**Six-axis training arm: product brief**

**Who needs it and why**
- Public vocational colleges, buying by tender, need a compact six-axis industrial arm for table-top training cells.
- Learners program real pick-and-place work, up to six hours a day. College technicians do the repairs.

**What it must do**
- Carry 5 kg, with the load's centre 80 mm off the tool face.
- Withstand that load at 3 g: 150 N, down or sideways.
- Reach 620 mm from the base axis to the wrist centre.
- Turn 300° at the base; move every axis at 200°/s or more.
- Repeat within ±0.05 mm.

**What it must fit**
- Tool face to ISO 9409-1-31.5-4-M5.
- 24 V, 1 A and signals for a gripper, available on the forearm.
- A steel table that colleges drill for M10 to our template.
- At most 240 mm wide at rest, everything included, as conveyors pass on both sides.
- At most 40 kg with whatever bolts it down, for two people to lift.
- Our existing controller: 230 V single phase, motors totalling at most 1.5 kW, 24 V brakes, 5 V serial encoders. One plug at the arm.

**Safety and surroundings**
- ISO 10218-1. No axis may drop when power goes.
- Learners will run the base, shoulder and elbow into their ends. Mechanical stops must catch the loaded arm at full speed.
- No loose leads along the arm.
- IP54 against workshop dust and splashes.

**Repair**
- An arm taken off and put back must return to within 0.5 mm at the tool face.
- After a belt or motor change, a technician finds each axis's zero without measuring equipment.

**Volume, cost and maker**
- 300 a year.
- Factory cost of the arm at most €9,000. Tenders are won on price.
- We are a small machine builder. Tooling must pay back within the first year's arms, and two fitters build each one at a bench.

The designer's answer:

### What 5 kg at full stretch asks of each axis

I split the reach into 32 mm from the base axis to the shoulder, a 290 mm upper arm, and a forearm 295 mm long whose axis lies 40 mm above the elbow. Stretched out, that is 32 + 290 + √(295² + 40²) = 619.7 mm. The tool face lies 110 mm beyond the wrist centre, so the load's centre is 190 mm from it.

The shoulder is the hardest case. The payload asks 5 × 9.81 × 0.778 = 38 N m. I estimate the moving links at 15 kg, which add about 45 N m, so the shoulder holds 83 N m. The wrist's bend axis holds 5 × 9.81 × 0.19 = 9.3 N m, and about 9.9 N m with its own weight.

At 3 g, the 150 N gives these torques against what each drive can peak at:

- Base, sideways: 150 × 0.81 = 122 N m, against 178.
- Shoulder: 117 + 45 = 162 N m, against 204.
- Elbow: 73 + about 9 = 82 N m, against 107.
- Forearm roll, with the wrist bent square: 29 N m, against 44.
- Wrist bend: about 29 N m, against 36.

### Gears without backlash, motors within 1.5 kW

A planetary reducer with 3 arcminutes of backlash at the base would let the tool face wander 0.64 mm at 730 mm. The brief allows ±0.05 mm, so all six axes get strain-wave reducers with crossed roller bearings.

A 750 W shoulder motor would give comfortable torque, but the six motors would then total 1,830 W. Three 400 W servos, two of 100 W and one 80 W frameless motor total 1,480 W. The 400 W servo gives 1.27 N m. Through 100:1 and losses the shoulder is rated at 87 N m, against the estimated 83. The wrist bend is rated at 10 N m.

At 6,000 rpm, 200°/s caps the total reduction at 180:1. The shoulder's 100:1 needs 4,167 rpm for 250°/s, the slowest axis.

### Keeping the motors inside 240 mm

A motor in line with the shoulder reducer would start at least 62 mm from the centre plane and be 118 mm long. With the cover on the other side, the arm would be 278 mm wide. So the motors of shoulder, elbow and wrist bend lie across their links, and toothed belts under side covers take the drive to the reducers. The upper arm is then 200 mm over its covers, and the widest piece is the mounting plate at 216 mm.

Frameless motors in every joint would also be slim, but they mean building six motors instead of buying them. The cost target keeps stock servos on five axes. Only axis 6 has a frameless motor, in the wrist head.

The belts come before the reducers, so their give is divided by 50 or more at the joint. Each belt is tensioned by sliding its motor, which slots allow by 1.5 mm either way.

### Forked joints that let the leads through

Pulleys close the reducer side of shoulder, elbow and wrist. Each of these joints is therefore a fork: reducer on one side, ball bearing on a hollow steel stub on the other. The leads pass through the stubs.

- Base: a 17 mm bundle in an acetal tube of 23 mm bore, inside a hollow reducer.
- Shoulder: 15 mm through a 48 mm bore.
- Elbow: 12 mm through 30 mm.
- Forearm roll: 10.5 mm in a tube of 14.5 mm bore.
- Wrist: two 3.6 mm leads, wound once round the axis.

Clips or a grommet grip the leads on both sides of each of these joints, so the twist stays in the free length between them. A gripper line ends at a socket on the forearm.

### One plug

Each motor needs three phases, earth and a brake pair: 36 poles for six axes. A small board inside the base, below the plug, fuses the 5 V and fans one signal cable out to the six encoders, so signals and gripper line fit within 27 poles. A 36-pole power module and a 27-pole screened module share one size 10B housing. Two separate plugs would allow one to be left off.

### Cast links

Milling the upper arm from solid would start from about 20 kg of aluminium, for a link estimated at 7.3 kg with its drives. Die-casting tools for twelve different castings won't pay back on 300 arms. Sand casting needs only patterns and core boxes, so links and side covers are sand-cast A356, machined and painted. One forearm cover fits both sides, which saves a pattern.

Iron would weigh 2.7 times as much. The shoulder has 4 N m to spare, which is 1.4 kg at the elbow, and iron would use that up in the elbow housing and forearm.

On the links, sand casting asks for 1.2° of draft from a parting on the centre plane and 2.5 mm of stock on machined faces. Their walls are about 6 mm thick, those of the covers 3.5 mm.

### The small pieces

- Motor plates: laser-cut 6061, with pilots and slots milled.
- Pulleys: turned 6061 with milled grooves, anodised.
- Input shafts and stubs: turned 42CrMo4, with ground bearing seats.
- Tool flange: turned stainless 303. One 4 mm dowel at 15.75 mm radius can carry the 16 N m peak: 1.0 kN, or 81 MPa in shear, where even mild steel bears about 135.
- Gaskets: 1 mm nitrile sheet, cut flat.

Servos, reducers, bearings, belts, seals and connectors are bought.

### Learners who run into the ends

At the base, a padded pin in the turret meets a tongue of S355 standing up through the base's deck. The drive's peak of 178 N m puts 2.85 kN on it, centred about 32 mm above its root. The root is 13 × 10 mm, so the stress is about 320 MPa, against a yield of 355. A run-in at full speed bends the tongue, which is then changed from below; how far it bends must still be worked out from the loaded arm's energy.

The elbow has a padded 8 mm pin in a curved track. The shoulder lands on a 9 mm polyurethane pad at either end. I expect these to bear the drive's peak torque and the arm's weight, but not a full-speed run-in. Before release, both axes need replaceable stops that yield over a longer travel, as the base's tongue does, and that have caught the loaded arm at full speed. That travel must come out of their ranges, as the links have little room past the present ends. The model doesn't have these stops yet: it still shows the elbow's padded pin and the shoulder's pads, with both ranges uncut.

All six motors have spring-applied brakes that close when the 24 V goes.

### Off the table and back again

The arm stands on a 10 mm steel plate that stays bolted to the table. Screws alone, in 9 mm holes, would let the tool face swing several millimetres. Two dowels in the plate enter a hole and a slot in the foot, 193 mm apart. The slot has 0.02 mm of play, which is about 0.1 mm at the tool face.

Every axis has a reamed hole or two for finding its zero again. At the base, one gauge pin goes through the turret into the base. At the forearm roll and the tool axis, no single pin can join the two holes, so each needs a gauge with two pins, which still has to be designed. At the shoulder, elbow and wrist bend, though, the pin first passes a stub screw's tapped hole. At the shoulder that leaves it 0.3 mm of play at 45 mm radius, or nearly 5 mm at the tool face. These forks need reamed guide holes, which the model doesn't have yet.

### Building it

Motors and reducers are built up on the bench with their pulleys. The turret goes into the base, then the upper arm, elbow, forearm and wrist follow. At each fork the reducer enters from the belt side, its output screws are tightened through the open far bore, and the stub then goes into that bore. The harness is drawn in before the covers go on. The leads have enough slack for the connector plate to come 100 mm off.

### Check against the brief

- **Payload 5 kg at 80 mm:** to be tested. The calculated holding torque is within the ratings, but rests on estimated masses and has little to spare: 83 of 87 N m at the shoulder, 9.9 of 10 at the wrist. The links must be weighed and both sums redone before release.
- **150 N at 3 g:** within every drive's peak; castings and bearings to be proof-loaded.
- **Reach:** met to the nearest millimetre, at 619.7 mm.
- **Base turn:** met, 340°. Beyond 150° either way, the controller must keep the shoulder under 125°, or the arm reaches the plug.
- **Speed:** met by gearing, 250°/s at the slowest axis.
- **Repeatability:** to be tested.
- **Six hours a day:** to be tested. Full load at full reach leaves little torque for steady cycling, so mean torque, motor heat and reducer life have to be worked out first.
- **Tool face and gripper supply:** met, with four M5 on a 31.5 mm circle, and an 8-pole socket for 24 V and 2 A where 1 A is asked.
- **Table fixing:** met, four M10 screws.
- **Width:** met, 216 mm.
- **Mass:** estimated at 34 kg with the plate; to be weighed.
- **Controller and single plug:** met at 1,480 W. No power pole is spare, and the module ratings need checking against data sheets before ordering.
- **ISO 10218-1 and holding without power:** to be tested.
- **Full-speed stops:** missed at shoulder and elbow; to be tested at the base.
- **No loose leads:** met for the arm's own leads. The gripper's lead runs outside from the forearm's socket and still needs clips, which aren't drawn.
- **IP54:** gaskets, lip seals and O-rings are in place; to be tested.
- **Return within 0.5 mm:** met, about 0.1 mm from dowel play.
- **Zero without measuring equipment:** met by gauge pin at the base; missed at forearm roll and tool axis until they have their two-pin gauges, and at shoulder, elbow and wrist bend until their forks have guide holes. How closely it repeats is to be tested. Belts 1 and 4 run round the harness, so changing them means drawing the leads back.
- **Factory cost:** not costed. Quotes and the two fitters' hours must be set against €9,000, and the cost of patterns and core boxes against the first 300 arms.

design.py (build123d, millimetres) builds the pieces and their assembly, and ends with product, the parts list, where each made piece names the folder of its shop programs. Part 1 of 4:

FILE: design.py
"""Six-axis industrial arm: 5 kg payload, 620 mm reach to the wrist centre, all drives under covers."""

import functools
import math
from typing import NamedTuple

from build123d import *


# ================================================================ planes, outlines and bodies
CENTRE = (0, 0)
NEAR, FAR = -1, 1  # belt side and cable side
DRAFT = math.tan(math.radians(1.2))  # all links part at y = 0
CAST_FILLET = 3


class Level(NamedTuple):
    """A plane square to one axis of a piece. A spot on it is the two other coordinates; heights count out of the metal."""

    axis: int
    sign: int
    at: float

    @property
    def way(self):
        return Vector(*(self.sign * (k == self.axis) for k in range(3)))

    def point(self, spot=CENTRE, height=0):
        return Vector(*spot[: self.axis], self.at + self.sign * height, *spot[self.axis : 2])

    def plane(self, spot=CENTRE, height=0):
        return Plane(self.point(spot, height), x_dir=(0, 1, 0) if self.axis == 0 else (1, 0, 0), z_dir=self.way)

    def place(self, spot=CENTRE, height=0):
        return Location(self.plane(spot, height))

    def raised(self, height):
        return self._replace(at=self.at + self.sign * height)

    def flipped(self):
        return self._replace(sign=-self.sign)


def top(z):
    return Level(2, 1, z)


def under(z):
    return Level(2, -1, z)


def front(x):
    return Level(0, 1, x)


def back(x):
    return Level(0, -1, x)


def side(hand, out):
    return Level(1, hand, hand * out)


def polar(radius, angle, about=CENTRE):
    return (about[0] + radius * math.cos(math.radians(angle)), about[1] + radius * math.sin(math.radians(angle)))


def ring(circle, count, about=CENTRE, first=0):
    """Evenly spaced spots on a bolt circle."""
    return [polar(circle / 2, first + 360 * k / count, about) for k in range(count)]


def grid(us, vs):
    return [(u, v) for u in us for v in vs]


def moved(spots, by=CENTRE, angle=0):
    """Spots or the circles of an outline, turned about the origin and then shifted."""
    c, s = math.cos(math.radians(angle)), math.sin(math.radians(angle))
    return [(by[0] + c * u - s * v, by[1] + s * u + c * v, *rest) for u, v, *rest in spots]


# An outline is an anticlockwise row of circles (u, v, radius), joined by their tangents; a negative radius is hollow.
def oblong(u0, u1, v0, v1, r):
    return [(u1 - r, v0 + r, r), (u1 - r, v1 - r, r), (u0 + r, v1 - r, r), (u0 + r, v0 + r, r)]


def slot(spot, angle, travel, width):
    return [(*polar(way * travel, angle, spot), width / 2) for way in (-1, 1)]


def shrunk(outline, inset):
    return [(u, v, r - inset) for u, v, r in outline]


def blend(a, b, radius):
    """The large circle that leads from circle a to circle b, tangent to both."""
    ra, rb, apart = abs(radius - a[2]), abs(radius - b[2]), math.dist(a[:2], b[:2])
    turn = math.copysign(math.acos((ra**2 + apart**2 - rb**2) / (2 * ra * apart)), radius)
    return (*polar(ra, math.degrees(math.atan2(b[1] - a[1], b[0] - a[0]) + turn), a), radius)


def arcs(outline):
    """Start, middle and end of the arc that each circle gives to its outline."""
    normals, result = [], []
    for a, b in zip(outline, outline[1:] + outline[:1]):
        lean = (a[2] - b[2]) / math.dist(a[:2], b[:2])
        lean = math.copysign(90, lean) if abs(lean) > 1 - 1e-9 else math.degrees(math.asin(lean))
        normals.append(math.degrees(math.atan2(b[1] - a[1], b[0] - a[0])) + lean - 90)
    for circle, start, end in zip(outline, normals[-1:] + normals, normals):
        sweep = (end - start) % 360 if circle[2] > 0 else -((start - end) % 360)
        result.append([polar(circle[2], start + sweep * k / 2, circle) for k in range(3)])
    return result


def sketch(level, outline, height=0):
    """The face of an outline on a level."""
    rows, edges = [[level.point(p, height) for p in arc] for arc in arcs(outline)], []
    for row, following in zip(rows, rows[1:] + rows[:1]):
        edges.append(Edge.make_three_point_arc(*row))
        if (row[2] - following[0]).length > 1e-4:
            edges.append(Edge.make_line(row[2], following[0]))
    return Face(Wire(edges))


def on_rim(outline, spots, inset):
    """The spots that lie so far inside an outline, nearest to the given ones, each with its outward angle."""
    line, edge = (sketch(top(0), shrunk(outline, d)).outer_wire() for d in (inset, 0))
    inner = [line.closest_points(Vector(*spot))[0] for spot in spots]
    ways = [edge.closest_points(p)[0] - p for p in inner]
    return [(p.X, p.Y, math.degrees(math.atan2(w.Y, w.X))) for p, w in zip(inner, ways)]


def prism(level, outline, low, high):
    return Solid.extrude(sketch(level, outline, low), level.way * (high - low))


def slab(level, outline, steps):
    """A body lofted straight through steps of (height, inset)."""
    return Solid.make_loft([sketch(level, shrunk(outline, inset), height).outer_wire() for height, inset in steps], ruled=True)


def drafted(outline, half, true_at=0):
    """An outline in the side view, drawn to both sides of the parting with draft; it has its size at y = true_at."""
    return slab(side(FAR, 0), outline, [(y, (abs(y) - true_at) * DRAFT) for y in (-half, 0, half)])


def turned(level, profile, spot=CENTRE):
    """A body of revolution that stands on a level; its profile is (radius, height)."""
    plane = level.plane(spot)
    section = Face(Wire.make_polygon([plane.from_local_coords((r, 0, h)) for r, h in profile]))
    return Solid.revolve(section, 360, Axis(plane.origin, plane.z_dir))


def rod(level, diameter, low, high, spot=CENTRE):
    return Solid.make_cylinder(diameter / 2, high - low, level.plane(spot, low))


def boss(level, diameter, low, high, spot=CENTRE, taper=2 * DRAFT):
    """A cast boss or cored hole: it has its diameter at the top and widens downward."""
    return Solid.make_cone(diameter / 2 + taper * (high - low), diameter / 2, high - low, level.plane(spot, low))


def edges_on(part, level, height=0):
    at = level.at + level.sign * height
    return [e for e in part.edges() if all(abs(tuple(e @ t)[level.axis] - at) < 1e-3 for t in (0, 0.4, 1))]


def blended(a, b, radius, above=-math.inf):
    """Two bodies as one, with a fillet where they meet."""
    both = (a + b).solid()
    return both.fillet(radius, [e for e in new_edges(a, b, combined=both) if e.center().Z > above])


def eased(body, *ends, radius=CAST_FILLET):
    """A core or pocket with the edges of its ends rounded, which leaves fillets in the casting."""
    return body.solid().fillet(radius, [e for level in ends for e in edges_on(body, level)])


# ================================================================ machined features
PITCH = {2: 0.4, 3: 0.5, 4: 0.7, 5: 0.8, 6: 1, 8: 1.25, 10: 1.5}
CLEARANCE = {2: 2.4, 3: 3.4, 4: 4.5, 5: 5.5, 6: 6.6, 8: 9, 10: 11}
DRILL_POINT = 0.5 / math.tan(math.radians(70))  # length of the point for each millimetre of diameter
LEAD_IN = 0.5
EDGE_BREAK = 0.4  # on cut edges that a hand meets
FEATURES = []  # the feature tree of the pieces built so far, from which their programs are written


def feature(kind, level, cutters, **sizes):
    FEATURES.append(dict(kind=kind, level=level, **sizes))
    add(cutters, mode=Mode.SUBTRACT)


def faced(level, us, vs, stock=5, along=0):
    """A flat between the limits us and vs, open at both ends of the direction 'along'."""
    corners = [(us[0], vs[0]), (us[1], vs[0]), (us[1], vs[1]), (us[0], vs[1])]
    area = Face(Wire.make_polygon([level.point(c) for c in corners]))
    feature("face", level, Solid.extrude(area, level.way * stock), us=us, vs=vs, stock=stock, along=along)


def pocket(floor, outlines, height):
    feature("pocket", floor, [prism(floor, o, 0, height) for o in outlines], outlines=outlines, height=height)


def track(floor, radius, width, angles, height):
    """A groove on an arc about the origin, anticlockwise from one angle to the other."""
    start, end = ((*polar(radius, angle), width / 2) for angle in angles)
    outline = [start, (0, 0, radius + width / 2), end, (0, 0, width / 2 - radius)]
    feature("track", floor, prism(floor, outline, 0, height), outline=outline, width=width)


def bore(mouth, diameter, depth, spot=CENTRE, fit=False, lead=False):
    """A round seat; a fit is H7, or N7 for a bearing that is pressed in."""
    r, c = diameter / 2, LEAD_IN
    rim = [(r, -c), (r + c, 0), (r + c, 0.01), (0, 0.01)] if lead else [(r, 0), (0, 0)]
    feature("bore", mouth, turned(mouth, [(0, -depth), (r, -depth), *rim], spot), d=diameter, depth=depth, spot=spot, fit=fit, lead=lead)


def drilled(mouth, spots, diameter, depth, through=True, reamed=False):
    """Plain holes; a blind reamed one goes on as its pilot hole."""
    r, pilot = diameter / 2, diameter - 0.2
    end = [(0, -depth)] if through else [(0, -depth - 1 - pilot * DRILL_POINT), (pilot / 2, -depth - 1), (pilot / 2, -depth)]
    cutters = [turned(mouth, [*end, (r, -depth), (r, 0), (0, 0)], s) for s in spots]
    feature("drill", mouth, cutters, spots=spots, d=diameter, depth=depth, through=through, reamed=reamed)


def tapped(mouth, spots, thread, depth, through=False):
    """Threaded holes; a blind one is drilled three pitches deeper."""
    r, core = thread / 2, round(thread - PITCH[thread], 1)
    deep = depth + 3 * PITCH[thread]
    end = [(0, -depth)] if through else [(0, -deep - core * DRILL_POINT), (core / 2, -deep), (core / 2, -depth)]
    cutters = [turned(mouth, [*end, (r, -depth), (r, 0), (0, 0)], s) for s in spots]
    feature("tap", mouth, cutters, spots=spots, thread=thread, core=core, depth=depth, through=through)


def spotfaced(floor, spots, diameter, height):
    feature("spotface", floor, [rod(floor, diameter, 0, height, s) for s in spots], spots=spots, d=diameter, height=height)


def broken(part, *levels):
    """Chamfers the outer edge of each cut face on the given levels."""
    for level in levels:
        faces = [f for f in part.faces().filter_by(level.plane()) if abs(tuple(f.center())[level.axis] - level.at) < 1e-3]
        rims = [f.outer_wire() for f in faces if f.normal_at().dot(level.way) > 0]
        FEATURES.append(dict(kind="edge", level=level, rims=rims))
        chamfer([e for rim in rims for e in rim.edges()], EDGE_BREAK)


def broken_sill(part, level, short):
    """Chamfers the lowest edge of an upright cut face. It ends at two walls, and the cutter stops short of them."""
    edges = part.edges().filter_by_position(Axis.X, level.at, level.at).filter_by(Plane.YZ).group_by(Axis.Z)[0]
    sill = Wire(edges)
    FEATURES.append(dict(kind="edge", level=level, rims=[sill.trim(short / sill.length, 1 - short / sill.length)]))
    chamfer(edges, EDGE_BREAK)


def countersunk(mouth, spots, diameter):
    """Breaks the mouths of holes that stay open."""
    r = diameter / 2 + EDGE_BREAK
    feature("countersink", mouth, [turned(mouth, [(0, -r), (r, 0), (0, 0)], s) for s in spots], spots=spots, depth=r)


def stepped(outside, inside=(), edge=0.3):
    """A piece turned about z. Both rows are (diameter, from, to) upward; its outer corners are chamfered."""
    points = [(d / 2, z) for d, *ends in outside for z in ends]
    points += [(d / 2, z) for d, *ends in inside for z in ends][::-1] or [(0, points[-1][1]), (0, points[0][1])]
    profile = []
    for a, b, c in zip(points[-1:] + points, points, points[1:] + points[:1]):
        if edge and b[0] and abs(a[0] - c[0]) > 0.1 and (b[0] - a[0]) * (c[1] - b[1]) > (b[1] - a[1]) * (c[0] - b[0]):
            size = min(edge, math.dist(a, b) / 2.5, math.dist(b, c) / 2.5)
            profile += [tuple(b[k] + (n[k] - b[k]) * size / math.dist(n, b) for k in (0, 1)) for n in (a, c)]
        else:
            profile.append(b)
    FEATURES.append(dict(kind="turn", profile=profile))
    add(turned(top(0), profile))


# ================================================================ sizes
# Skeleton
PLATE_T = 10  # steel plate under the foot
TABLE_GRIP = 10  # its screws reach so far into the table
TURRET_Z = 218  # mounting face to the turret's underside
SHOULDER = (32, 160)  # axis 2 in the turret: forward, up
UPPER_ARM = 290  # axis 2 to axis 3
ELBOW_OFFSET = 40  # axis 3 to axis 4
FOREARM = 295  # axis 3 to the wrist centre
HAND = 110  # wrist centre to the flange face
LOAD_CENTRE = 80  # flange face to the centre of the rated load
RANGE_3 = (-190, 65)

# Castings and covers
STOCK = 2.5  # on machined faces
WALL, RIM, COVER_WALL = 6, 7, 3.5
GASKET = 0.8  # 1 mm sheet as squeezed
PRINT = 20  # cores stand so far out of their castings
NOTCH_W, NOTCH_SEAT, NOTCH_BOSS = 6.5, 8, 13  # each cover screw sits in a notch of the cover's edge
PLAY = 0.03  # off the diameter of a pilot or a sliding seat
BOND = 0.04  # room for retaining compound
# One ring of each ball bearing is pressed and the other slides.
TIGHT, SLIDE = 0.005, 0.01  # input and motor bearings: the shaft is so much over its size (k5), and so is the seat (H7)
SNUG, EASY = 0.015, 0.015  # support bearings: the seat is so much under its size (N7), and so is the stub (g6)
FLOAT = 0.3  # end play of a sliding ring, so that no stack of lengths preloads it
CENTRING = 0.2  # off the pilot of a stub, which finds its place in its bearing before its screws are tightened


class Servo(NamedTuple):
    """An AC servo; its lengths count back from the flange face."""

    frame: int
    pilot: int
    circle: int
    screw: int
    shaft: int
    reach: int
    flange: int
    stator: int
    brake: int
    length: int
    cap: int
    plate: int


class Reducer(NamedTuple):
    """A strain-wave reducer with a crossed roller bearing. Each bolt ring is (circle, count, thread, first angle)."""

    flange: int
    flange_t: float
    flange_bolts: tuple
    body: int
    length: float
    face_bolts: tuple
    cup: int
    pilot: int = 0  # cup type: its output boss; hollow type: its input shaft
    bore: int = 0


class Pulley(NamedTuple):
    """An HTD 5M pulley with one flange; the two of a belt face opposite ways."""

    teeth: int
    bore: int
    width: float
    rim: float = 2.5  # of the flange, over the teeth

    @property
    def outside(self):
        return round(self.teeth * BELT_PITCH / math.pi - 2 * BELT_CORD, 1)

    @property
    def root(self):
        """From the axis to the centre of a groove's round bottom."""
        return self.outside / 2 - GROOVE_DEPTH + GROOVE_R


class Input(NamedTuple):
    """The two bearings in the cap of a cup reducer; heights count from the reducer's seat."""

    inner: tuple
    outer: tuple

    @property
    def outer_at(self):
        return INNER_BEARING + self.inner[2] + CAP_RIB

    @property
    def pulley_at(self):
        return self.outer_at + self.outer[2] + CAP_RIB

    @property
    def belt_at(self):
        return self.pulley_at + PULLEY_24.width / 2


class Module(NamedTuple):
    """A contact module of the base's connector: its first place in the frame, from below, the places that it fills, and its poles."""

    first: int
    places: int
    columns: int
    rows: int
    pitch: float
    cavity: float

    @property
    def middle(self):
        """Its height over the middle of the frame."""
        return MODULE_PLACE * (self.first + (self.places - FRAME_PLACES) / 2)

    def row(self, k):
        """The height of a row of poles in the base; the lowest is row 0."""
        return PLUG[1] + self.middle + self.pitch * (k - (self.rows - 1) / 2)


def belt_span(length, a, b):
    """The centre distance of two pulleys in a stock belt."""
    free, step = length - BELT_PITCH * (a.teeth + b.teeth) / 2, BELT_PITCH * (a.teeth - b.teeth) / math.pi
    return round((free + math.sqrt(free**2 - 2 * step**2)) / 4, 1)


def bolts(pattern, about=CENTRE):
    return ring(pattern[0], pattern[1], about, pattern[3])


# Drives
SERVO_400 = Servo(60, 50, 70, 5, 14, 30, 8, 68, 96, 118, 46, 8)
SERVO_100 = Servo(40, 30, 46, 4, 8, 20, 6, 52, 72, 90, 28, 6)
REDUCER_1 = Reducer(110, 10, (102, 12, 4, 15), 85, 22, (77, 16, 4, 11.25), 62, 40, 29)
REDUCER_2 = Reducer(107, 10, (96, 10, 5, 26), 86, 26, (42, 8, 8, 22.5), 62, 58, 20)
REDUCER_3 = Reducer(93, 10, (82, 8, 5, 0), 72, 24, (32, 8, 6, 22.5), 50, 46, 16)
REDUCER_4 = Reducer(80, 8, (74, 12, 3, 15), 60, 22, (54, 6, 3, 30), 43, 25, 19)
REDUCER_5 = Reducer(70, 7, (64, 8, 3, 0), 50, 16.5, (44, 8, 3, 22.5), 35)
REDUCER_6 = Reducer(55, 22, (49, 6, 3, 0), 40, 7, (13, 4, 3, 0), 35, 24)
BELT_PITCH, BELT_CORD, BELT_T = 5, 0.57, 1.7
GROOVE_R, GROOVE_DEPTH, GROOVE_FLANK, TIP_R = 1.6, 2.2, 6, 0.5  # HTD 5M groove: bottom radius, depth, flank angle, tip radius
PULLEY_FLANGE, TOPPING = 1.2, 0.4  # the cutter takes the topping off the blank as it forms the teeth
PULLEY_24, PULLEY_15 = Pulley(24, 14, 12), Pulley(15, 8, 9)
PULLEY_AXIS_1, PULLEY_AXIS_4 = Pulley(30, REDUCER_1.bore, 12, 1.5), Pulley(24, REDUCER_4.pilot, 9, 1.5)
PULLEY_1_BOLTS, PULLEY_1_PILOT, PULLEY_1_RECESS = (33.5, 4, 3, 45), 38, 2
SPAN_1, SPAN_2, SPAN_3 = belt_span(305, PULLEY_24, PULLEY_AXIS_1), belt_span(345, PULLEY_24, PULLEY_24), belt_span(440, PULLEY_24, PULLEY_24)
SPAN_4, SPAN_5 = belt_span(215, PULLEY_15, PULLEY_AXIS_4), belt_span(295, PULLEY_15, PULLEY_15)
TENSION = 1.5  # each motor slides so far either way
FLAT = 0.5  # depth of the flat under a set screw
BEARING_688, BEARING_6802, BEARING_6902, BEARING_6002 = (8, 16, 5), (15, 24, 5), (15, 28, 7), (15, 32, 9)
BEARING_6805, BEARING_6905, BEARING_6808, BEARING_6812 = (25, 37, 7), (25, 42, 9), (40, 52, 7), (60, 78, 10)
HOLLOW_1, HOLLOW_4 = (BEARING_6808, BEARING_6808), (BEARING_6905, BEARING_6805)  # on a hollow input shaft: at the pulley, and at the output
HOLLOW_GAP, RING_LIP, SHIM_T = 0.5, 2.5, 1  # circular spline to the first of these; what a face covers of an outer ring; shim over the second
WAVE_WASHER, WAVE_GAP = (13, 15.8, 0.8), 0.5  # behind the second 688 of a shaft; it holds the shaft against the generator's thrust
SEAL_1, SEAL_2, SEAL_3 = (140, 150, 7), (70, 80, 5), (45, 55, 4)
WEAR_SLEEVE = (139.4, 13)  # bore and width of the track of seal 1, which is bonded on the turret's neck
# O-rings, bore and cord, lie in grooves of the reducers and close each grease room at both ends
CAP_RINGS = {REDUCER_2: (70, 1.5), REDUCER_3: (58, 1.5), REDUCER_5: (53, 1.5)}
FACE_RINGS = {REDUCER_1: (66, 1.5), REDUCER_2: (26, 1.5), REDUCER_3: (19, 1.5), REDUCER_4: (45, 1.5), REDUCER_5: (37, 1), REDUCER_6: (37, 1)}
RING_DEPTH, RING_WIDTH = 0.75, 1.5  # of a groove, in cords
CAP_T, CAP_SPIGOT, CAP_RIB = 7, 2, 1.5  # the rib between the two input bearings takes the generator's thrust both ways
GENERATOR, GENERATOR_BORE, INNER_BEARING = (-4, 7.5), 12, 8.5  # heights count from the reducer's seat
INPUT_2, INPUT_3 = Input(BEARING_6902, BEARING_6002), Input(BEARING_6802, BEARING_6902)
KEY_5, KEY_4, KEY_3, KEY_2 = (5, 10, 3), (4, 8, 2.5), (3, 8, 1.8), (2, 6, 1.2)  # DIN 6885: width, length, depth in the shaft
KEY_PLAY = 0.02  # of a hub's keyway

# Zero of each axis, in the pose as drawn: a gauge pin goes into a reamed hole
# Axis 1: through the turret's disc into the box's roof. Axes 2, 3 and 5: in place of a stub's screw, into the inner link.
# Axis 4: a pair of holes across the seam. Axis 6: from the flange's dowel hole to a hole in the head.
ZERO_D, ZERO_SMALL, ZERO_DEPTH = 3, 2, 3
ZERO_1, ZERO_6 = (-87.5, 0), (0, -61)
ZERO_4, ZERO_4_DROP, ZERO_PAD, ZERO_PAD_OUT = (57.5, 69.5), 18, 9, 42.5  # its two pads stand beside the seam, low on the belt side

# Mounting plate
MOUNT, TABLE_BOLTS = oblong(-144, 94, -108, 108, 12), grid((-131, 81), (-95, 95))

# Base: origin in the mounting face, on axis 1
FOOT, FOOT_T, FOOT_RELIEF, FOOT_SEAT, FOOT_PADS = 168, 20, 5, 17, 53
FOOT_BOLTS = grid((-70, 70), (-70, 70))
DOWELS, DOWEL_D, DOWEL_DEPTH = [(59, 77), (-77, -60)], 6, 8  # they let the foot seat one way round only
# The first dowel stands in a hole of the foot and the second in a slot that points at it, so their distance is free
DOWEL_TRAVEL, DOWEL_LINE = 0.5, math.degrees(math.atan2(DOWELS[0][1] - DOWELS[1][1], DOWELS[0][0] - DOWELS[1][0]))
SLOT_PLAY = 0.02  # across a dowel's slot
FOOT_EARTH = (24, 12)  # thread for a bonding strap, in the foot's edge
COLUMN_D, COLUMN_H = 160, TURRET_Z - 1
BOX_REAR, BOX_ROOF, BOX_RISE = -146, 185, 8  # rear face, roof there, rise of the roof to the column
BOX_LOW, BOX_HIGH = (45, 9, 7), (50, 193, 7)
BOX_SECTION = [BOX_LOW, blend(BOX_LOW, BOX_HIGH, 560), BOX_HIGH]
BOX_SECTION += [(-y, z, r) for y, z, r in BOX_SECTION[::-1]]
SIDE_PAD, SIDE_PAD_OUT, SIDE_PAD_HOLES = oblong(-20, 32, 28, 80, 4), 82, grid((-10, 22), (58,))
REAR_WALL, REAR_WINDOW, REAR_SCREWS = 13, oblong(-44, 44, 16, 172, 8), grid((-51, 51), (34, 100, 166))
REAR_T, BOTTOM_T = 3, 2
BOTTOM_SCREWS = [*grid((-40, 40), (-69, 69)), (79, 0), *grid((-100,), (-46.5, 46.5)), (-141, 0)]
DECK_VENTS = [*grid((44,), (-46, 46)), *grid((10,), (-62, 62)), *grid((-60,), (-18, 18))]  # the casting is also screwed to its fixture here

# Stop of axis 1. A padded pin in the turret meets a tongue of soft steel that stands up through the deck.
# The tongue bears the motor's torque; the arm at full speed bends it over, about 7 kN through 10 mm, and it is then changed from below.
STOP_R, STOP_PIN, BUFFER_WALL = 62.5, (10, 40, 30), 2  # its radius; diameter, length and depth of the pin; the padding
DOG_T, DOG_H, DOG_ROOT, DOG_TIP, DOG_BAR, DOG_PITCH = 10, 38, 13, 6, 18, 38
DOG_SCREWS = grid((STOP_R,), (-DOG_PITCH / 2, DOG_PITCH / 2))
DOG_WAY, DOG_SEAT = slot((STOP_R - 1, 0), 90, 3, 17), 18

# Turret: origin in its underside, on axis 1
DISC_D, DISC_T, NECK_H, NECK_SEAT = 184, 19, 18, -15
CHEEK_IN, CHEEK_OUT, CHEEK_FLOOR, CHEEK_R = 44, 70, 52, 61
CHEEK_HEEL, CHEEK_TOE, CHEEK_FOOT, COVER_FOOT = -67, 71, 14, 21.5
CHEEK_TOP = (*SHOULDER, CHEEK_R)
CHEEK_BELLY = 120  # radius of the cheek's rear edge, which clears the upper arm's pod while the rear pad gives
TURRET_CROWN = [(0, 0), (12, 2), (27, 20)]
TURRET_SCREW_SPOTS = [(90, 169), (70, 100), (68, 38), (-2, 207), (-42, 143), (-64, 38)]
HUMP = [(64, 8, 8), (64, 30, 6), (53, 60, 7), (9, 83, 14), (-41, 83, 14), (-50, 8, 8)]  # over motor 2, between the cheeks
TOE_BLEND = 10  # from the turret's front into its disc
BUFFER_2, BUFFER_2_Y = (20, 36, 9), -18  # length, width and thickness of the two pads that stop axis 2
BUFFER_2_REAR, BUFFER_2_FRONT = 27, 12  # how far back their middles lie on the hump's roof, and on its slope
BELT_2_ANGLE, MOTOR_2_OUT = 65, 62
MOTOR_2 = polar(SPAN_2, 180 + BELT_2_ANGLE, SHOULDER)
PLATE_2_SCREWS = [(43, -20), (43, 22), (-18, 43)]
PLATE_2 = [(43, -23, 8), (43, 24, 8), (-18, 43, 8), (-25, 25, 7), (-25, -24, 7)]
STUB_2, STUB_2_BOLTS = (98, 81, 48), (90, 6, 4, 0)  # flange, pilot, bore
STUB_T = 5

# Axis 1 in the base
DECK_TOP = TURRET_Z + NECK_SEAT - REDUCER_1.flange_t - REDUCER_1.length
DECK_UNDER, DECK_HOLE, POST_H, SHAFT_1 = DECK_TOP - 10, 50, 25, 16
MOTOR_1, MOTOR_1_Z = (-SPAN_1, 0), DECK_UNDER - POST_H - SERVO_400.plate
POSTS, POST_D = [(-45, -37), (-12, -56), (-12, 56), (-45, 37)], 16  # cast bosses, which lead the heat of motor 1 into the deck
GUIDE_POSTS, GUIDE_T, GROMMET = grid((30,), (-49, 49)), 2, (26, 32, 1.5)  # grommet: groove, flanges, their thickness
TUBE_1, TUBE_4 = (27, 23, HOLLOW_1[1][1], 3, 72), (17.5, 14.5, HOLLOW_4[1][1], 2.5, 63)  # outside, bore, flange, its thickness, length under it

# Upper arm: origin on axis 2
HUB_R, HUB_HALF = 55, 42
POD_TOP_R, POD_LOW_R, POD_OUT, POD_FLOOR, FORK_IN = 59, 51, 74, 58, 50
ELBOW, BELT_3_TILT = (0, UPPER_ARM), 5
MOTOR_3, MOTOR_3_OUT = polar(SPAN_3, 270 - BELT_3_TILT, ELBOW), 64
POD_TOP, POD_LOW, HUB = (*ELBOW, POD_TOP_R), (*MOTOR_3, POD_LOW_R), (0, 0, HUB_R)
POD = [POD_LOW, blend(POD_LOW, POD_TOP, -330), POD_TOP]
WAIST_TOP = (*MOTOR_3, POD_LOW_R - 2)
WAIST = [HUB, blend(HUB, WAIST_TOP, -230), WAIST_TOP, blend(WAIST_TOP, HUB, -300)]
SADDLE, SADDLE_R, SADDLE_CORNER = (-16, 116), 62, 42  # the fork's floor arches over motor 3
ARM_CROWN = [(0, 0), (13, 1.5), (25, 14)]
ARM_SCREW_SPOTS = [(22, 338), (-51, 312), (43, 254), (-58, 256), (32, 169), (-60, 169), (-20, 84)]
PLATE_3_SCREWS = [(-38, 0), (38, 0), (-22, 44), (22, 44)]
PLATE_3 = [(24.5, -24.5, 6), (37, 0, 6), (22, 45, 7), (-22, 45, 7), (-37, 0, 6), (-24.5, -24.5, 6)]
HUB_WEB = 8
HARNESS_WAY = [(31, 70, 4), (47, 75, -10), (57.5, 87.5, 1.5), (57.5, 104, 1.5), (24, 100, 4)]  # under motor 3, seen from the front
STUB_3, STUB_3_BOLTS = (74, 56, 30), (65, 4, 4, 45)
ROLL_ROOM = [(0, 80), (57.5, 80), (64.5, 90), (67, 100), (68, 190), (0, 190)]  # what the rolling forearm sweeps: radius, length from axis 3
OVERRUN_3 = 2.5  # the fork's front edge is bevelled to clear that so many degrees past the range

# Stops of axis 3. A padded pin in the fork's cable side runs in a track of the elbow, and meets its ends just past the range.
STOP_3_R, STOP_3_ANGLE, STOP_3_PIN, STOP_3_TIP = 43, -40, (8, 30), 42
TRACK_W, TRACK_FLOOR, TRACK_ENDS = STOP_3_PIN[0] + 2 * BUFFER_WALL + 1, STOP_3_TIP - 1, [STOP_3_ANGLE + end for end in RANGE_3]
STOP_3 = polar(STOP_3_R, STOP_3_ANGLE, ELBOW)

# Elbow housing: origin on axis 3
ELBOW_R, ELBOW_HALF, ELBOW_HUB_D = 44, 48, 82
ELBOW_REAR, ELBOW_LOW, ELBOW_FACE, ELBOW_NOSE = -50, -47, 40, 63
ROLL = (0, ELBOW_OFFSET)
ELBOW_SECTION = [(34, ELBOW_LOW + 5, 7), (*ROLL, ELBOW_R), (-34, ELBOW_LOW + 5, 7)]
ELBOW_PADS, ELBOW_PAD_TOP, ELBOW_PAD_HALF = (-26, 24), 86, 22
ELBOW_PAD_HOLES = grid(ELBOW_PADS, (-16, 16))
ELBOW_CROWN = [(0, 0), (21, 1.5), (36, 16)]
ELBOW_SCREW_SPOTS = [(-26, 72), (26, 72), (-38, -30), (38, -30)]
LID, LID_T, LID_SCREWS = oblong(-38, 38, -46, -7, 3), 6, grid((-32, 32), (-30,))
LID_ROOM = oblong(-28, 28, -42, -10, 4)  # over the tension screws of motor 4
CHANNEL, ELBOW_WALL_IN, ROLL_SEAT, SHAFT_4 = 28, 34, 46, 23
MOTOR_4, MOTOR_4_X = (0, ELBOW_OFFSET - SPAN_4), ELBOW_WALL_IN - 1 - SERVO_100.reach
BRACKET_SCREWS = [(-18, -3), (18, -3), (-8, -17), (8, -17)]

# Forearm: origin on axis 4, over axis 3
FOREARM_REAR, FOREARM_OUT, WRIST_GAP, FORK_WIDE, FORK_ROOT = ELBOW_NOSE + 1, 40, 26, 34.5, FOREARM - 67
WRIST, FOREARM_R = (FOREARM, 0), 42.5
FOREARM_TIP, FOREARM_LOW, FOREARM_HIGH = (*WRIST, FOREARM_R), (102, -17, 23), (102, 17, 23)
FOREARM_SIDE = [FOREARM_TIP, blend(FOREARM_TIP, FOREARM_HIGH, 2000), FOREARM_HIGH, FOREARM_LOW, blend(FOREARM_LOW, FOREARM_TIP, 2000)]
FOREARM_CROWN = [(0, 0), (11, 1), (19.5, 11)]
# The last pair stands in the full round of the cheeks, ahead of the room for the wrist's head
FOREARM_SCREW_SPOTS = [(83, 0), (334, 0), *grid((88,), (-34, 34)), *grid((165, 223, 283), (-40, 40))]
SOCKET, SOCKET_Z, SOCKET_SCREWS = (138, 0), 45, grid((124, 152), (0,))
FOREARM_SEAT = ROLL_SEAT + REDUCER_4.length + REDUCER_4.flange_t
MOTOR_5, MOTOR_5_OUT, BEND_SEAT = (FOREARM - SPAN_5, 0), 35.5, 36
PLATE_5, PLATE_5_SCREWS = oblong(-33, 33, -30, 30, 5), grid((-26, 26), (-25, 25))
STUB_5, STUB_5_BOLTS, STUB_5_T, CAP_5_T = (68, 54, 28), (61, 4, 3, 0), 4, 2.5

# Wrist housing: origin at the wrist centre, the head toward -z; depths count down from the centre
DRUM_R, DRUM_HALF, HEAD_HALF, HEAD_END = 40, 25, 32.5, 74
HEAD = [(0, 46), (28, 47), (37, 52), (37, 54), (34, 56), (31.5, HEAD_END + 5), (0, HEAD_END + 5)]  # radius, depth
DRUM_IN, DRUM_WEB, WRIST_SCREW_SEAT = 16.5, 11.5, 15  # inner faces on the cable side and the belt side
BEND_FACE = BEND_SEAT - REDUCER_5.length
CAN_D, CAN_TOP, CAN_SEAT, CAN_END, STATOR_D, SHIELD_D = 42, 36, 66, 71, 38, 39
SHIELD_FLANGE = (42, 2.5)  # reducer 6 holds the end shield down by it, and seals on it
STATOR_6, BEARINGS_6, SHAFT_6 = (44, 63), (38, 64), (15, 78)
BRAKE_6, BRAKE_6_BOLTS, LEAD_6, LEAD_BUSH = (30, 12), (25, 3, 2, 30), (-17, 0), (5, 4)
FLANGE_D, FLANGE_T, FLANGE_RECESS, FLANGE_BOLTS = 40, 10, (20, 6), (31.5, 4, 5, 45)  # ISO 9409-1-31.5-4-M5
FLANGE_SCREW_SEAT = HAND - FLANGE_RECESS[1] - 3  # the heads lie under the floor of the recess
# The pilot centres the flange. One dowel in the output of reducer 6 clocks it and carries the torque, in a radial slot of its back
FLANGE_DOWEL, FLANGE_DOWEL_D, FLANGE_DOWEL_L, FLANGE_DOWEL_OUT = (0, FLANGE_BOLTS[0] / 2), 4, 10, 4

# Harness clips and grommet. One grips the leads on each side of each joint.
# Each is bought 0.5 to 1 mm under its bundle, and is drawn as the bundle spreads its cushion.
BUNDLE_1, BUNDLE_2, BUNDLE_3, BUNDLE_4, BUNDLE_5, THIN_D = 17, 15, 12, 10.5, 7.2, 3.6  # the leads that pass axes 1 to 5; one lead of axis 6
CLIP_W, CLIP_BAND, CLIP_TAB, CLIP_END, CLIP_BOSS, CLIP_RIB = 9, 1, 6, 3.5, 12, 9
CLIP_2, CLIP_3, CLIPS_3_Z = (34, 92), -6, (190, 232)  # where the harness passes through them, in the turret and the upper arm
CLIP_ELBOW, CLIP_4, CLIP_5, CLIP_WRIST = (21, ELBOW_OFFSET), 112, (250, 21), (-22, -1)  # on the elbow's rear, in the forearm and the wrist
CLIP_2_SCREW = (CLIP_2[0] + BUNDLE_2 / 2 + CLIP_TAB, CLIP_2[1])
CLIP_3_SCREWS = grid((CLIP_3 - BUNDLE_3 / 2 - CLIP_TAB,), CLIPS_3_Z)
CLIP_ELBOW_SCREW = (CLIP_ELBOW[0] + BUNDLE_3 / 2 + CLIP_TAB, CLIP_ELBOW[1])
CLIP_4_SEAT, CLIP_4_SCREW = side(FAR, -BUNDLE_4 / 2 - CLIP_BAND), (CLIP_4, -BUNDLE_4 / 2 - CLIP_TAB)
CLIP_5_SCREWS = [(CLIP_5[0], way * (CLIP_5[1] - THIN_D / 2 - CLIP_TAB)) for way in (-1, 1)]
WRIST_RIB, CLIP_WRIST_SCREW = side(FAR, -BUNDLE_5 / 2 - CLIP_BAND), (CLIP_WRIST[0] + BUNDLE_5 / 2 + CLIP_TAB, CLIP_WRIST[1])
WRIST_PLUG_X, WRIST_PLUG_REACH, WRIST_PLUG_TAB = 229, 17, 13  # the leads of axis 6 part here: power below, encoder above
WRIST_PLUG_SCREWS = [(WRIST_PLUG_X, way * (CLIP_5[1] - WRIST_PLUG_TAB)) for way in (-1, 1)]
POWER_PLUG, ENCODER_PLUG = (18, 10), (13, 8)  # width and height
EARTH, WRIST_EARTH = (48, -31), (-CLIP_WRIST_SCREW[0], CLIP_WRIST[1])  # earth screws under the deck and on the wrist's rib
LUG, WRIST_LUG = (4, 15, 4.5), (3, 11, 3.5)  # ring terminals: thread, length, crank

# Connector plate, with spots (y, z) in the base, and encoder board
PLUG, PLUG_L, PLUG_FLANGE, PLUG_WINDOW, PLUG_PITCH = (0, 103), 73, 93, (35, 65), (32, 83)  # heavy-duty connector size 10B
PLUG_SCREWS = moved(grid(*((-pitch / 2, pitch / 2) for pitch in PLUG_PITCH)), PLUG)
PLUG_THREAD = 4  # a bulkhead housing of size 10B has four holes of 4.5 for M4
SOCKET_H, SOCKET_BACK = 22, 10  # the housing stands so far out of the plate's outer face, and what it holds so far into the base
FRAME_PLACES, FRAME_PITCH, FRAME_SEAT = 3, (27, 57), 14  # Han-Modular hinged frame size 10B: places, screws, and its seat in the housing
MODULE_PLACE, MODULE_W, MODULE_LUGS = 14.65, 30, 34.2  # Han-Modular: length of one place, width of a module, and over its lugs
POWER_MODULE, SIGNAL_MODULE = Module(1, 2, 6, 6, 4.6, 3.4), Module(0, 1, 9, 3, 3, 2)  # a double module over a single one
POWER_ROWS = (1, 4, 2, 5, 3, 6)  # the axis that each row of the power module feeds, from below
FRAME_EARTH = 28  # the earth wire meets the frame's lower terminal so far under its middle
BATTERY, BATTERY_SCREWS = (0, 155), grid((-36, 36), (155,))
BOARD, BOARD_SIZE, BOARD_CORNER, BOARD_T, BOARD_HOLES, BOARD_POST = (0, 44), (80, 48), 3, 1.6, grid((-35, 35), (-19, 19)), 6
ENCODER_PLUGS, SIGNAL_PLUG, CELL_PLUG = grid((-15, 15), (-10, 0, 10)), (0, -19), (0, 19)  # on the board


# ================================================================ links
def cheek_outline(foot, corner):
    """The turret's cheek in the side view, carried down to the given height."""
    heel, toe = (CHEEK_HEEL + corner, foot + corner, corner), (CHEEK_TOE - corner, foot + corner, corner)
    belly = (CHEEK_HEEL + CHEEK_BELLY, 43, CHEEK_BELLY)
    throat = (CHEEK_TOE + 110, SHOULDER[1] - math.sqrt((110 + CHEEK_R) ** 2 - (CHEEK_TOE + 110 - SHOULDER[0]) ** 2), -110)
    return [toe, throat, CHEEK_TOP, belly, heel]


CHEEK = cheek_outline(COVER_FOOT - 3.5, 10)
TURRET_SCREWS = on_rim(CHEEK, TURRET_SCREW_SPOTS, RIM / 2)
ARM_SCREWS = on_rim(POD, ARM_SCREW_SPOTS, RIM / 2)
FOREARM_SCREWS = on_rim(FOREARM_SIDE, FOREARM_SCREW_SPOTS, RIM / 2)
ELBOW_SCREWS = on_rim(ELBOW_SECTION, ELBOW_SCREW_SPOTS, RIM / 2)
ROOF = top(BOX_ROOF + 5)  # just over the box, behind the column


def input_seat(face, bearings):
    """The floor of the seat in which the first bearing of a hollow input shaft slides, behind the reducer's face."""
    return face - HOLLOW_GAP - bearings[0][2] - FLOAT


def output_seat(bearings):
    """How far the second bearing and its shim go into the link that the reducer turns; the cable tube's flange lies behind them."""
    return bearings[1][2] + SHIM_T


def motor_window(servo, at, angle=0):
    half = servo.frame / 2 + 3
    return moved(oblong(-half, half, -half, half, servo.frame / 6), at, angle)


@functools.cache
def base_skin():
    roof = [(-20, 6, 4), (-20, BOX_ROOF + BOX_RISE - 4, 4), (BOX_REAR - 20, BOX_ROOF - 4, 4), (BOX_REAR - 20, 6, 4)]
    box = prism(front(0), BOX_SECTION, BOX_REAR - 10, 0) & drafted(roof, 70)
    foot = prism(top(0), oblong(-FOOT / 2 - 2, FOOT / 2 + 2, -FOOT / 2, FOOT / 2, 13), -10, 30)
    foot &= drafted(oblong(-FOOT / 2 - 1, FOOT / 2 + 1, -9, FOOT_T, 3), FOOT / 2 + 1)
    column = blended(rod(top(0), COLUMN_D, -5, COLUMN_H + 10), box.solid(), 6)
    with BuildPart() as skin:
        add(blended(column.solid(), foot.solid(), CAST_FILLET, above=FOOT_SEAT))
        add(drafted(SIDE_PAD, SIDE_PAD_OUT, SIDE_PAD_OUT))
        add(drafted(oblong(BOX_REAR - STOCK - 1, 120, -STOCK - 1, COLUMN_H + 8, 3), 100), mode=Mode.INTERSECT)
    return skin.part


@functools.cache
def base_core():
    inside, ceiling, floor, rear = COLUMN_D - 2 * WALL - 2, DECK_UNDER - 1.5, DECK_TOP + 2 * STOCK, BOX_REAR + REAR_WALL
    with BuildPart() as core:
        add(eased(rod(top(0), inside, -PRINT, ceiling), top(ceiling)))
        add(rod(top(0), DECK_HOLE - 2 * STOCK, 0, COLUMN_H))
        add(eased(rod(top(0), inside - 1, floor, COLUMN_H + PRINT), top(floor)))
        add(rod(top(COLUMN_H), COLUMN_D + 10, STOCK, PRINT + 5))
        box = eased(prism(front(0), shrunk(BOX_SECTION, WALL - 1), rear, -20), front(rear), radius=1.5)
        add(box & prism(side(FAR, 0), oblong(rear, 0, FOOT_T - 2, ceiling, 5), -70, 70))
        add(box & prism(side(FAR, 0), oblong(rear, -COLUMN_D / 2 - 1, FOOT_T - 2, BOX_ROOF - WALL, 5), -70, 70))
        add(prism(top(0), oblong(rear, -20, -42, 42, 8), -PRINT, 2 * FOOT_T))
        add(prism(back(BOX_REAR), REAR_WINDOW, -20, PRINT))
        add([boss(under(DECK_UNDER), POST_D, 0, POST_H + 1.5, spot) for spot in POSTS], mode=Mode.SUBTRACT)
    return core.part


def make_base():
    with BuildPart() as base:
        add(base_skin())
        add(base_core(), mode=Mode.SUBTRACT)
        # underside: four pads, the seat of the bottom plate, and the seats under the deck
        faced(under(0), (-90, 90), (-90, 90))
        faced(under(FOOT_RELIEF), (BOX_REAR - 5, 90), (-FOOT_PADS - 1, FOOT_PADS + 1), FOOT_RELIEF)
        faced(under(FOOT_RELIEF), (-FOOT_PADS, FOOT_PADS), (-90, 90), FOOT_RELIEF, along=1)
        drilled(under(0), FOOT_BOLTS, CLEARANCE[8], FOOT_T)
        drilled(under(0), DOWELS[:1], DOWEL_D, DOWEL_DEPTH, through=False, reamed=True)
        pocket(under(DOWEL_DEPTH), [slot(DOWELS[1], DOWEL_LINE, DOWEL_TRAVEL, DOWEL_D + SLOT_PLAY)], DOWEL_DEPTH)
        tapped(under(FOOT_RELIEF), BOTTOM_SCREWS, 3, 6.5)
        spotfaced(under(DECK_UNDER), [*bolts(REDUCER_1.face_bolts), *GUIDE_POSTS, EARTH], 13, 2)
        spotfaced(under(DECK_UNDER), moved(DOG_SCREWS, (-2, 0)), DOG_SEAT, 5)
        spotfaced(under(DECK_UNDER - POST_H), POSTS, POST_D + 2, 2)
        tapped(under(DECK_UNDER - POST_H), POSTS, 4, 9)
        # top: seal, reducer 1 with the bearing of its input, and the stop dog
        faced(top(COLUMN_H), (-85, 85), (-85, 85))
        bore(top(COLUMN_H), SEAL_1[1], SEAL_1[2], fit=True, lead=True)
        bore(top(DECK_TOP + 3 * STOCK), SEAL_1[0] + 2, 2 * STOCK)
        bore(top(DECK_TOP + STOCK), REDUCER_1.body, STOCK, fit=True, lead=True)
        seat = input_seat(DECK_TOP, HOLLOW_1)
        bore(top(DECK_TOP), HOLLOW_1[0][1] + SLIDE, DECK_TOP - seat, fit=True, lead=True)
        bore(top(seat), DECK_HOLE, seat - DECK_UNDER + 2)
        pocket(top(DECK_UNDER - 2), [DOG_WAY], DECK_TOP + STOCK - DECK_UNDER + 2)
        drilled(top(DECK_TOP), bolts(REDUCER_1.face_bolts), CLEARANCE[4], DECK_TOP - DECK_UNDER)
        tapped(top(DECK_TOP + STOCK), [*GUIDE_POSTS, EARTH], 4, DECK_TOP + STOCK - DECK_UNDER, through=True)
        tapped(top(DECK_TOP + STOCK), DOG_SCREWS, 6, DECK_TOP + STOCK - DECK_UNDER, through=True)
        drilled(top(DECK_TOP + 2 * STOCK), DECK_VENTS, CLEARANCE[6], DECK_TOP - DECK_UNDER + 3 * STOCK)
        spotfaced(top(FOOT_SEAT), FOOT_BOLTS, 15, 4)
        drilled(ROOF, [ZERO_1], ZERO_D, ZERO_DEPTH + 1, through=False, reamed=True)
        # rear face, side pads and the foot's edge
        faced(back(BOX_REAR), (-66, 66), (FOOT_RELIEF - 1, BOX_ROOF + 5))
        tapped(back(BOX_REAR), REAR_SCREWS, 4, 7.5)
        for hand in (NEAR, FAR):
            tapped(side(hand, SIDE_PAD_OUT), SIDE_PAD_HOLES, 4, 5)
        tapped(side(NEAR, FOOT / 2), [FOOT_EARTH], 4, 6)
        broken(base, top(COLUMN_H), back(BOX_REAR))
    return base.part


@functools.cache
def turret_disc():
    with BuildPart() as disc:
        rim, neck = DISC_D / 2, SEAL_1[0] / 2 + STOCK
        add(turned(top(0), [(0, -40), (neck, -40), (neck, -STOCK - 2), (neck + 2, -STOCK), (rim, -STOCK + 1), (rim, 30), (0, 30)]))
        add(drafted(oblong(-100, 100, -NECK_H - STOCK - 1, DISC_T, 5), 100), mode=Mode.INTERSECT)
        x, z = CHEEK_TOE - 1.5, DISC_T - 0.3
        cove = [(x + TOE_BLEND + 1, z - 3, 3), (x + TOE_BLEND, z + TOE_BLEND, -TOE_BLEND), (x - 3, z + TOE_BLEND + 1, 3), (x - 3, z - 3, 3)]
        add(drafted(cove, CHEEK_OUT) & rod(top(0), DISC_D - 2, 0, 2 * DISC_T))
    return disc.part


def cheek_pocket(hand, floor):
    return eased(slab(side(hand, CHEEK_OUT), CHEEK, [(floor - CHEEK_OUT, RIM + 0.6), (STOCK + 1, RIM)]), side(hand, floor), radius=2)


@functools.cache
def turret_skin():
    with BuildPart() as skin:
        add(drafted(cheek_outline(CHEEK_FOOT + 1, 10), CHEEK_OUT + STOCK, CHEEK_OUT))
        pad = slab(side(NEAR, 0), moved(oblong(-80, 55, -60, 58, 8), MOTOR_2), [(CHEEK_IN, -0.5), (MOTOR_2_OUT + STOCK, 0)])
        clip_boss = boss(side(FAR, 0), CLIP_BOSS, CHEEK_IN, CHEEK_OUT + STOCK + 2, CLIP_2_SCREW)
        for hand in (NEAR, FAR):
            seat = boss(side(hand, 0), 2 * CHEEK_R - RIM, CHEEK_IN, CHEEK_FLOOR + STOCK, SHOULDER)
            add(cheek_pocket(hand, CHEEK_IN + WALL).cut(seat, pad if hand == NEAR else clip_boss), mode=Mode.SUBTRACT)
        add(turret_disc())
    return skin.part


TURRET_GAP = oblong(-95, 115, CHEEK_FOOT - 4, 240, 20)
TUBE_1_SEAT = NECK_SEAT + output_seat(HOLLOW_1) + TUBE_1[3]


@functools.cache
def turret_gap():
    with BuildPart() as gap:
        add(drafted(TURRET_GAP, CHEEK_IN))
        add(prism(side(FAR, 0), HUMP, -60, 60), mode=Mode.SUBTRACT)
        fillet(
            [e for hand in (NEAR, FAR) for e in edges_on(gap, side(hand, CHEEK_IN)) if abs(e.center().X) < 75 and CHEEK_FOOT < e.center().Z < 100], 4
        )
        add(turret_disc(), mode=Mode.SUBTRACT)
        add(rod(side(NEAR, 0), REDUCER_2.body - 2 * STOCK, 0, CHEEK_FLOOR + STOCK, SHOULDER))
        add(rod(side(FAR, 0), STUB_2[1] - 2 * STOCK, 0, CHEEK_FLOOR + STOCK, SHOULDER))
    return gap.part

@functools.cache
def turret_core():
    with BuildPart() as core:
        add(prism(side(FAR, 0), motor_window(SERVO_400, MOTOR_2), -MOTOR_2_OUT - STOCK, CHEEK_IN + WALL))
        add(prism(side(FAR, 0), [(56, 33, 7), (50, 58, 4), (10, 78, 10), (10, 36, 10)], -CHEEK_IN + WALL, CHEEK_IN + WALL))
        add(rod(top(0), TUBE_1[0] + 1, -NECK_H - PRINT, 0))
        add(rod(top(0), TUBE_1[2] - 2 * STOCK, -NECK_H - PRINT, TUBE_1_SEAT - STOCK))
        add(eased(prism(top(0), oblong(-42, 46, -38, 38, 30), -6, 30), top(-6), top(30), radius=8) - boss(top(0), TUBE_1[2] + 8, -7, 0))
    return core.part


def make_turret():
    with BuildPart() as turret:
        add(turret_skin())
        add([turret_gap(), turret_core()], mode=Mode.SUBTRACT)
        # underside: neck for the wear sleeve, seat of reducer 1 and of its input bearing, cable tube, stop pin
        faced(under(-NECK_H), (-76, 76), (-76, 76))
        neck = (WEAR_SLEEVE[0] - 2 * BOND) / 2
        FEATURES.append(dict(kind="spigot", level=under(0), d=2 * neck, height=NECK_H, outer=DISC_D + 2))
        add(turned(under(0), [(neck, 0), (100, 0), (100, NECK_H), (neck - 1, NECK_H), (neck, NECK_H - 1)]), mode=Mode.SUBTRACT)
        bore(under(-NECK_H), REDUCER_1.flange, NECK_H + NECK_SEAT, fit=True, lead=True)
        bore(under(NECK_SEAT), TUBE_1[2] + SLIDE, TUBE_1_SEAT - NECK_SEAT, fit=True, lead=True)
        bore(under(TUBE_1_SEAT), TUBE_1[0] + 6, 5)
        tapped(under(NECK_SEAT), bolts(REDUCER_1.flange_bolts), 4, 12)
        drilled(under(-NECK_H), [(-STOP_R, 0)], STOP_PIN[0] + PLAY, STOP_PIN[2], through=False, reamed=True)  # the pin is bonded in
        drilled(top(DISC_T), [ZERO_1], ZERO_D, DISC_T, reamed=True)
        for hand in (NEAR, FAR):
            faced(side(hand, CHEEK_OUT), (-72, 98), (COVER_FOOT - 1.5, 226))
            tapped(side(hand, CHEEK_OUT), TURRET_SCREWS + [CLIP_2_SCREW] * (hand == FAR), 3, 8)
        # belt side: reducer 2 and its motor
        bore(side(NEAR, CHEEK_OUT), REDUCER_2.flange + 0.6, CHEEK_OUT - CHEEK_FLOOR, SHOULDER)
        bore(side(NEAR, CHEEK_FLOOR), REDUCER_2.body, CHEEK_FLOOR - CHEEK_IN + 1, SHOULDER, fit=True, lead=True)
        tapped(side(NEAR, CHEEK_FLOOR), bolts(REDUCER_2.flange_bolts, SHOULDER), 5, CHEEK_FLOOR - CHEEK_IN, through=True)
        pocket(side(NEAR, MOTOR_2_OUT), [shrunk(moved(PLATE_2, MOTOR_2), -TENSION - 0.5)], CHEEK_OUT - MOTOR_2_OUT)
        tapped(side(NEAR, MOTOR_2_OUT), moved(PLATE_2_SCREWS, MOTOR_2), 4, 8.5)
        # cable side: the hollow stub
        bore(side(FAR, CHEEK_FLOOR + STOCK), STUB_2[0] + 3, STOCK, SHOULDER)
        bore(side(FAR, CHEEK_FLOOR), STUB_2[1], CHEEK_FLOOR - CHEEK_IN + 1, SHOULDER, fit=True, lead=True)
        tapped(side(FAR, CHEEK_FLOOR), bolts(STUB_2_BOLTS, SHOULDER), 4, CHEEK_FLOOR - CHEEK_IN, through=True)
        broken(turret, under(0))
    return turret.part


SHOULDER_FACE = CHEEK_FLOOR - REDUCER_2.length  # where the hub meets reducer 2
SUPPORT_2 = HUB_HALF - SEAL_2[2] - 2 - BEARING_6812[2]  # inner face of the bearing opposite
ZERO_2, ZERO_3, ZERO_5 = bolts(STUB_2_BOLTS)[3], bolts(STUB_3_BOLTS)[1], bolts(STUB_5_BOLTS)[1]


def support_seat(face, seal, bearing, floor):
    """The seats of a support bearing and of its seal, each with its shoulder."""
    shoulder = face - seal[2] - LEAD_IN
    bore(side(FAR, face), seal[1], face - shoulder, fit=True, lead=True)
    bore(side(FAR, shoulder), bearing[1] - SNUG, shoulder - floor, fit=True, lead=True)


@functools.cache
def upper_arm_skin():
    with BuildPart() as skin:
        waist = eased(drafted(WAIST, HUB_HALF), side(NEAR, HUB_HALF), side(FAR, HUB_HALF), radius=4)
        add(blended(waist, drafted(POD, POD_OUT + STOCK, POD_OUT), CAST_FILLET))
        pad = slab(side(NEAR, 0), moved(oblong(-70, 70, -70, 52, 5), MOTOR_3, -BELT_3_TILT), [(FORK_IN, -0.5), (MOTOR_3_OUT + STOCK, 0)])
        clip_bosses = [boss(side(FAR, 0), CLIP_BOSS, FORK_IN, POD_OUT + STOCK + 2, spot) for spot in CLIP_3_SCREWS]
        stop_boss = slab(side(FAR, 0), slot(polar(5, 0, STOP_3), 0, 5, 18), [(FORK_IN, -0.8), (STOP_3_TIP + STOP_3_PIN[1], 0)])
        for hand in (NEAR, FAR):
            room = eased(slab(side(hand, POD_OUT), POD, [(FORK_IN + WALL - POD_OUT, RIM + 0.6), (STOCK + 1, RIM)]), side(hand, FORK_IN + WALL))
            seat = boss(side(hand, 0), (REDUCER_3.flange if hand == NEAR else STUB_3[0]) - 1, FORK_IN, POD_FLOOR + STOCK, ELBOW)
            add(room.cut(seat, *([pad] if hand == NEAR else [*clip_bosses, stop_boss])), mode=Mode.SUBTRACT)
        add(boss(side(NEAR, HUB_HALF).flipped(), REDUCER_2.body - 3, -1, HUB_HALF - SHOULDER_FACE - 2 * STOCK), mode=Mode.SUBTRACT)
    return skin.part


FORK_GAP = oblong(-88, 78, SADDLE[1] + 5, UPPER_ARM + 80, 15)


@functools.cache
def upper_arm_gap():
    with BuildPart() as gap:
        section = sketch(front(SADDLE[0]), oblong(-FORK_IN, FORK_IN, SADDLE[1] + SADDLE_R, 450, SADDLE_CORNER))
        add(Solid.revolve(section, 360, Axis((SADDLE[0], 0, SADDLE[1]), (0, 1, 0))) & drafted(FORK_GAP, FORK_IN + 1))
        swept = Pos(0, 0, UPPER_ARM) * Rot(0, RANGE_3[1] + OVERRUN_3, 0) * turned(front(0), ROLL_ROOM, ROLL)
        add(swept & drafted(oblong(0, 70, 108, UPPER_ARM, 15), POD_OUT))
        add(rod(side(NEAR, 0), REDUCER_3.body - 2 * STOCK, 0, POD_FLOOR + STOCK, ELBOW))
        add(rod(side(FAR, 0), STUB_3[1] - 2 * STOCK, 0, POD_FLOOR + STOCK, ELBOW))
    return gap.part


@functools.cache
def upper_arm_core():
    with BuildPart() as core:
        add(eased(drafted(shrunk(WAIST, WALL + 1), HUB_HALF - WALL), side(NEAR, HUB_HALF - WALL), side(FAR, HUB_HALF - WALL)))
        web = SHOULDER_FACE - HUB_WEB - STOCK
        add(rod(side(NEAR, 0), 2 * HUB_R - 8, web + STOCK + 1, HUB_HALF), mode=Mode.SUBTRACT)
        add(rod(side(NEAR, 0), REDUCER_2.pilot - 2, web, HUB_HALF), mode=Mode.SUBTRACT)
        add(rod(side(FAR, 0), BEARING_6812[1] + 12, SUPPORT_2 - 4, HUB_HALF), mode=Mode.SUBTRACT)
        add(rod(side(FAR, 0), 12, HUB_HALF - WALL - 3, HUB_HALF, ZERO_2), mode=Mode.SUBTRACT)
        add(rod(side(FAR, 0), BEARING_6812[1] - 6 - 2 * STOCK, 0, HUB_HALF + PRINT))
        add(eased(rod(side(FAR, 0), 2 * (POD_LOW_R - RIM) - 5, -FORK_IN - 2, FORK_IN + WALL + CAST_FILLET, MOTOR_3), side(NEAR, FORK_IN + 2)))
        add(prism(side(NEAR, 0), motor_window(SERVO_400, MOTOR_3, -BELT_3_TILT), FORK_IN, MOTOR_3_OUT + STOCK))
        add(prism(front(MOTOR_3[0]), HARNESS_WAY, -9, 18))
    return core.part


def make_upper_arm():
    with BuildPart() as arm:
        add(upper_arm_skin())
        add([upper_arm_gap(), upper_arm_core()], mode=Mode.SUBTRACT)
        for hand in (NEAR, FAR):
            faced(side(hand, POD_OUT), (-70, 64), (75, UPPER_ARM + 64), along=1)
            tapped(side(hand, POD_OUT), ARM_SCREWS + CLIP_3_SCREWS * (hand == FAR), 3, 8)
        # belt side: the output of reducer 2, reducer 3 and its motor
        bore(side(NEAR, HUB_HALF), REDUCER_2.body + 3, HUB_HALF - SHOULDER_FACE - STOCK, lead=True)
        bore(side(NEAR, SHOULDER_FACE + STOCK), REDUCER_2.pilot, STOCK, fit=True, lead=True)
        drilled(side(NEAR, SHOULDER_FACE), bolts(REDUCER_2.face_bolts), CLEARANCE[8], HUB_WEB + STOCK)
        bore(side(NEAR, POD_FLOOR + STOCK), REDUCER_3.flange + 1, STOCK, ELBOW)
        bore(side(NEAR, POD_FLOOR), REDUCER_3.body, POD_FLOOR - FORK_IN + 1, ELBOW, fit=True, lead=True)
        tapped(side(NEAR, POD_FLOOR), bolts(REDUCER_3.flange_bolts, ELBOW), 5, POD_FLOOR - FORK_IN, through=True)
        seat = moved([(0, 0, POD_LOW_R - RIM - 0.6), (22, 45.5, 9.5), (-22, 45.5, 9.5)], MOTOR_3, -BELT_3_TILT)
        pocket(side(NEAR, MOTOR_3_OUT), [seat], POD_OUT - MOTOR_3_OUT)
        tapped(side(NEAR, MOTOR_3_OUT), moved(PLATE_3_SCREWS, MOTOR_3, -BELT_3_TILT), 4, 8.5)
        # cable side: the support bearing, the seat of the output screws, the hollow stub, the stop pin of axis 3
        support_seat(HUB_HALF, SEAL_2, BEARING_6812, SUPPORT_2)
        bore(side(FAR, SUPPORT_2), BEARING_6812[1] - 6, 5)
        drilled(side(FAR, HUB_HALF), [ZERO_2], ZERO_D, ZERO_DEPTH, through=False, reamed=True)
        drilled(side(FAR, STOP_3_TIP + STOP_3_PIN[1]), [STOP_3], STOP_3_PIN[0] + PLAY, STOP_3_TIP + STOP_3_PIN[1] - FORK_IN, reamed=True)
        bore(side(FAR, HUB_WEB + STOCK - SHOULDER_FACE), REDUCER_2.pilot, STOCK)
        bore(side(FAR, POD_OUT), STUB_3[0] + 1, POD_OUT - POD_FLOOR, ELBOW)
        bore(side(FAR, POD_FLOOR), STUB_3[1], POD_FLOOR - FORK_IN + 1, ELBOW, fit=True, lead=True)
        tapped(side(FAR, POD_FLOOR), bolts(STUB_3_BOLTS, ELBOW), 4, POD_FLOOR - FORK_IN, through=True)
    return arm.part


ELBOW_JOINT_FACE = POD_FLOOR - REDUCER_3.length  # where the elbow meets reducer 3
SUPPORT_3 = ELBOW_HALF - SEAL_3[2] - 3 - BEARING_6808[2]
ZERO_4_ELBOW, ZERO_4_FOREARM = (ZERO_4[0], ELBOW_OFFSET - ZERO_4_DROP), (ZERO_4[1], -ZERO_4_DROP)
ROLL_HOLE = HOLLOW_4[0][1] - 1.6  # the pulley of axis 4 passes through it
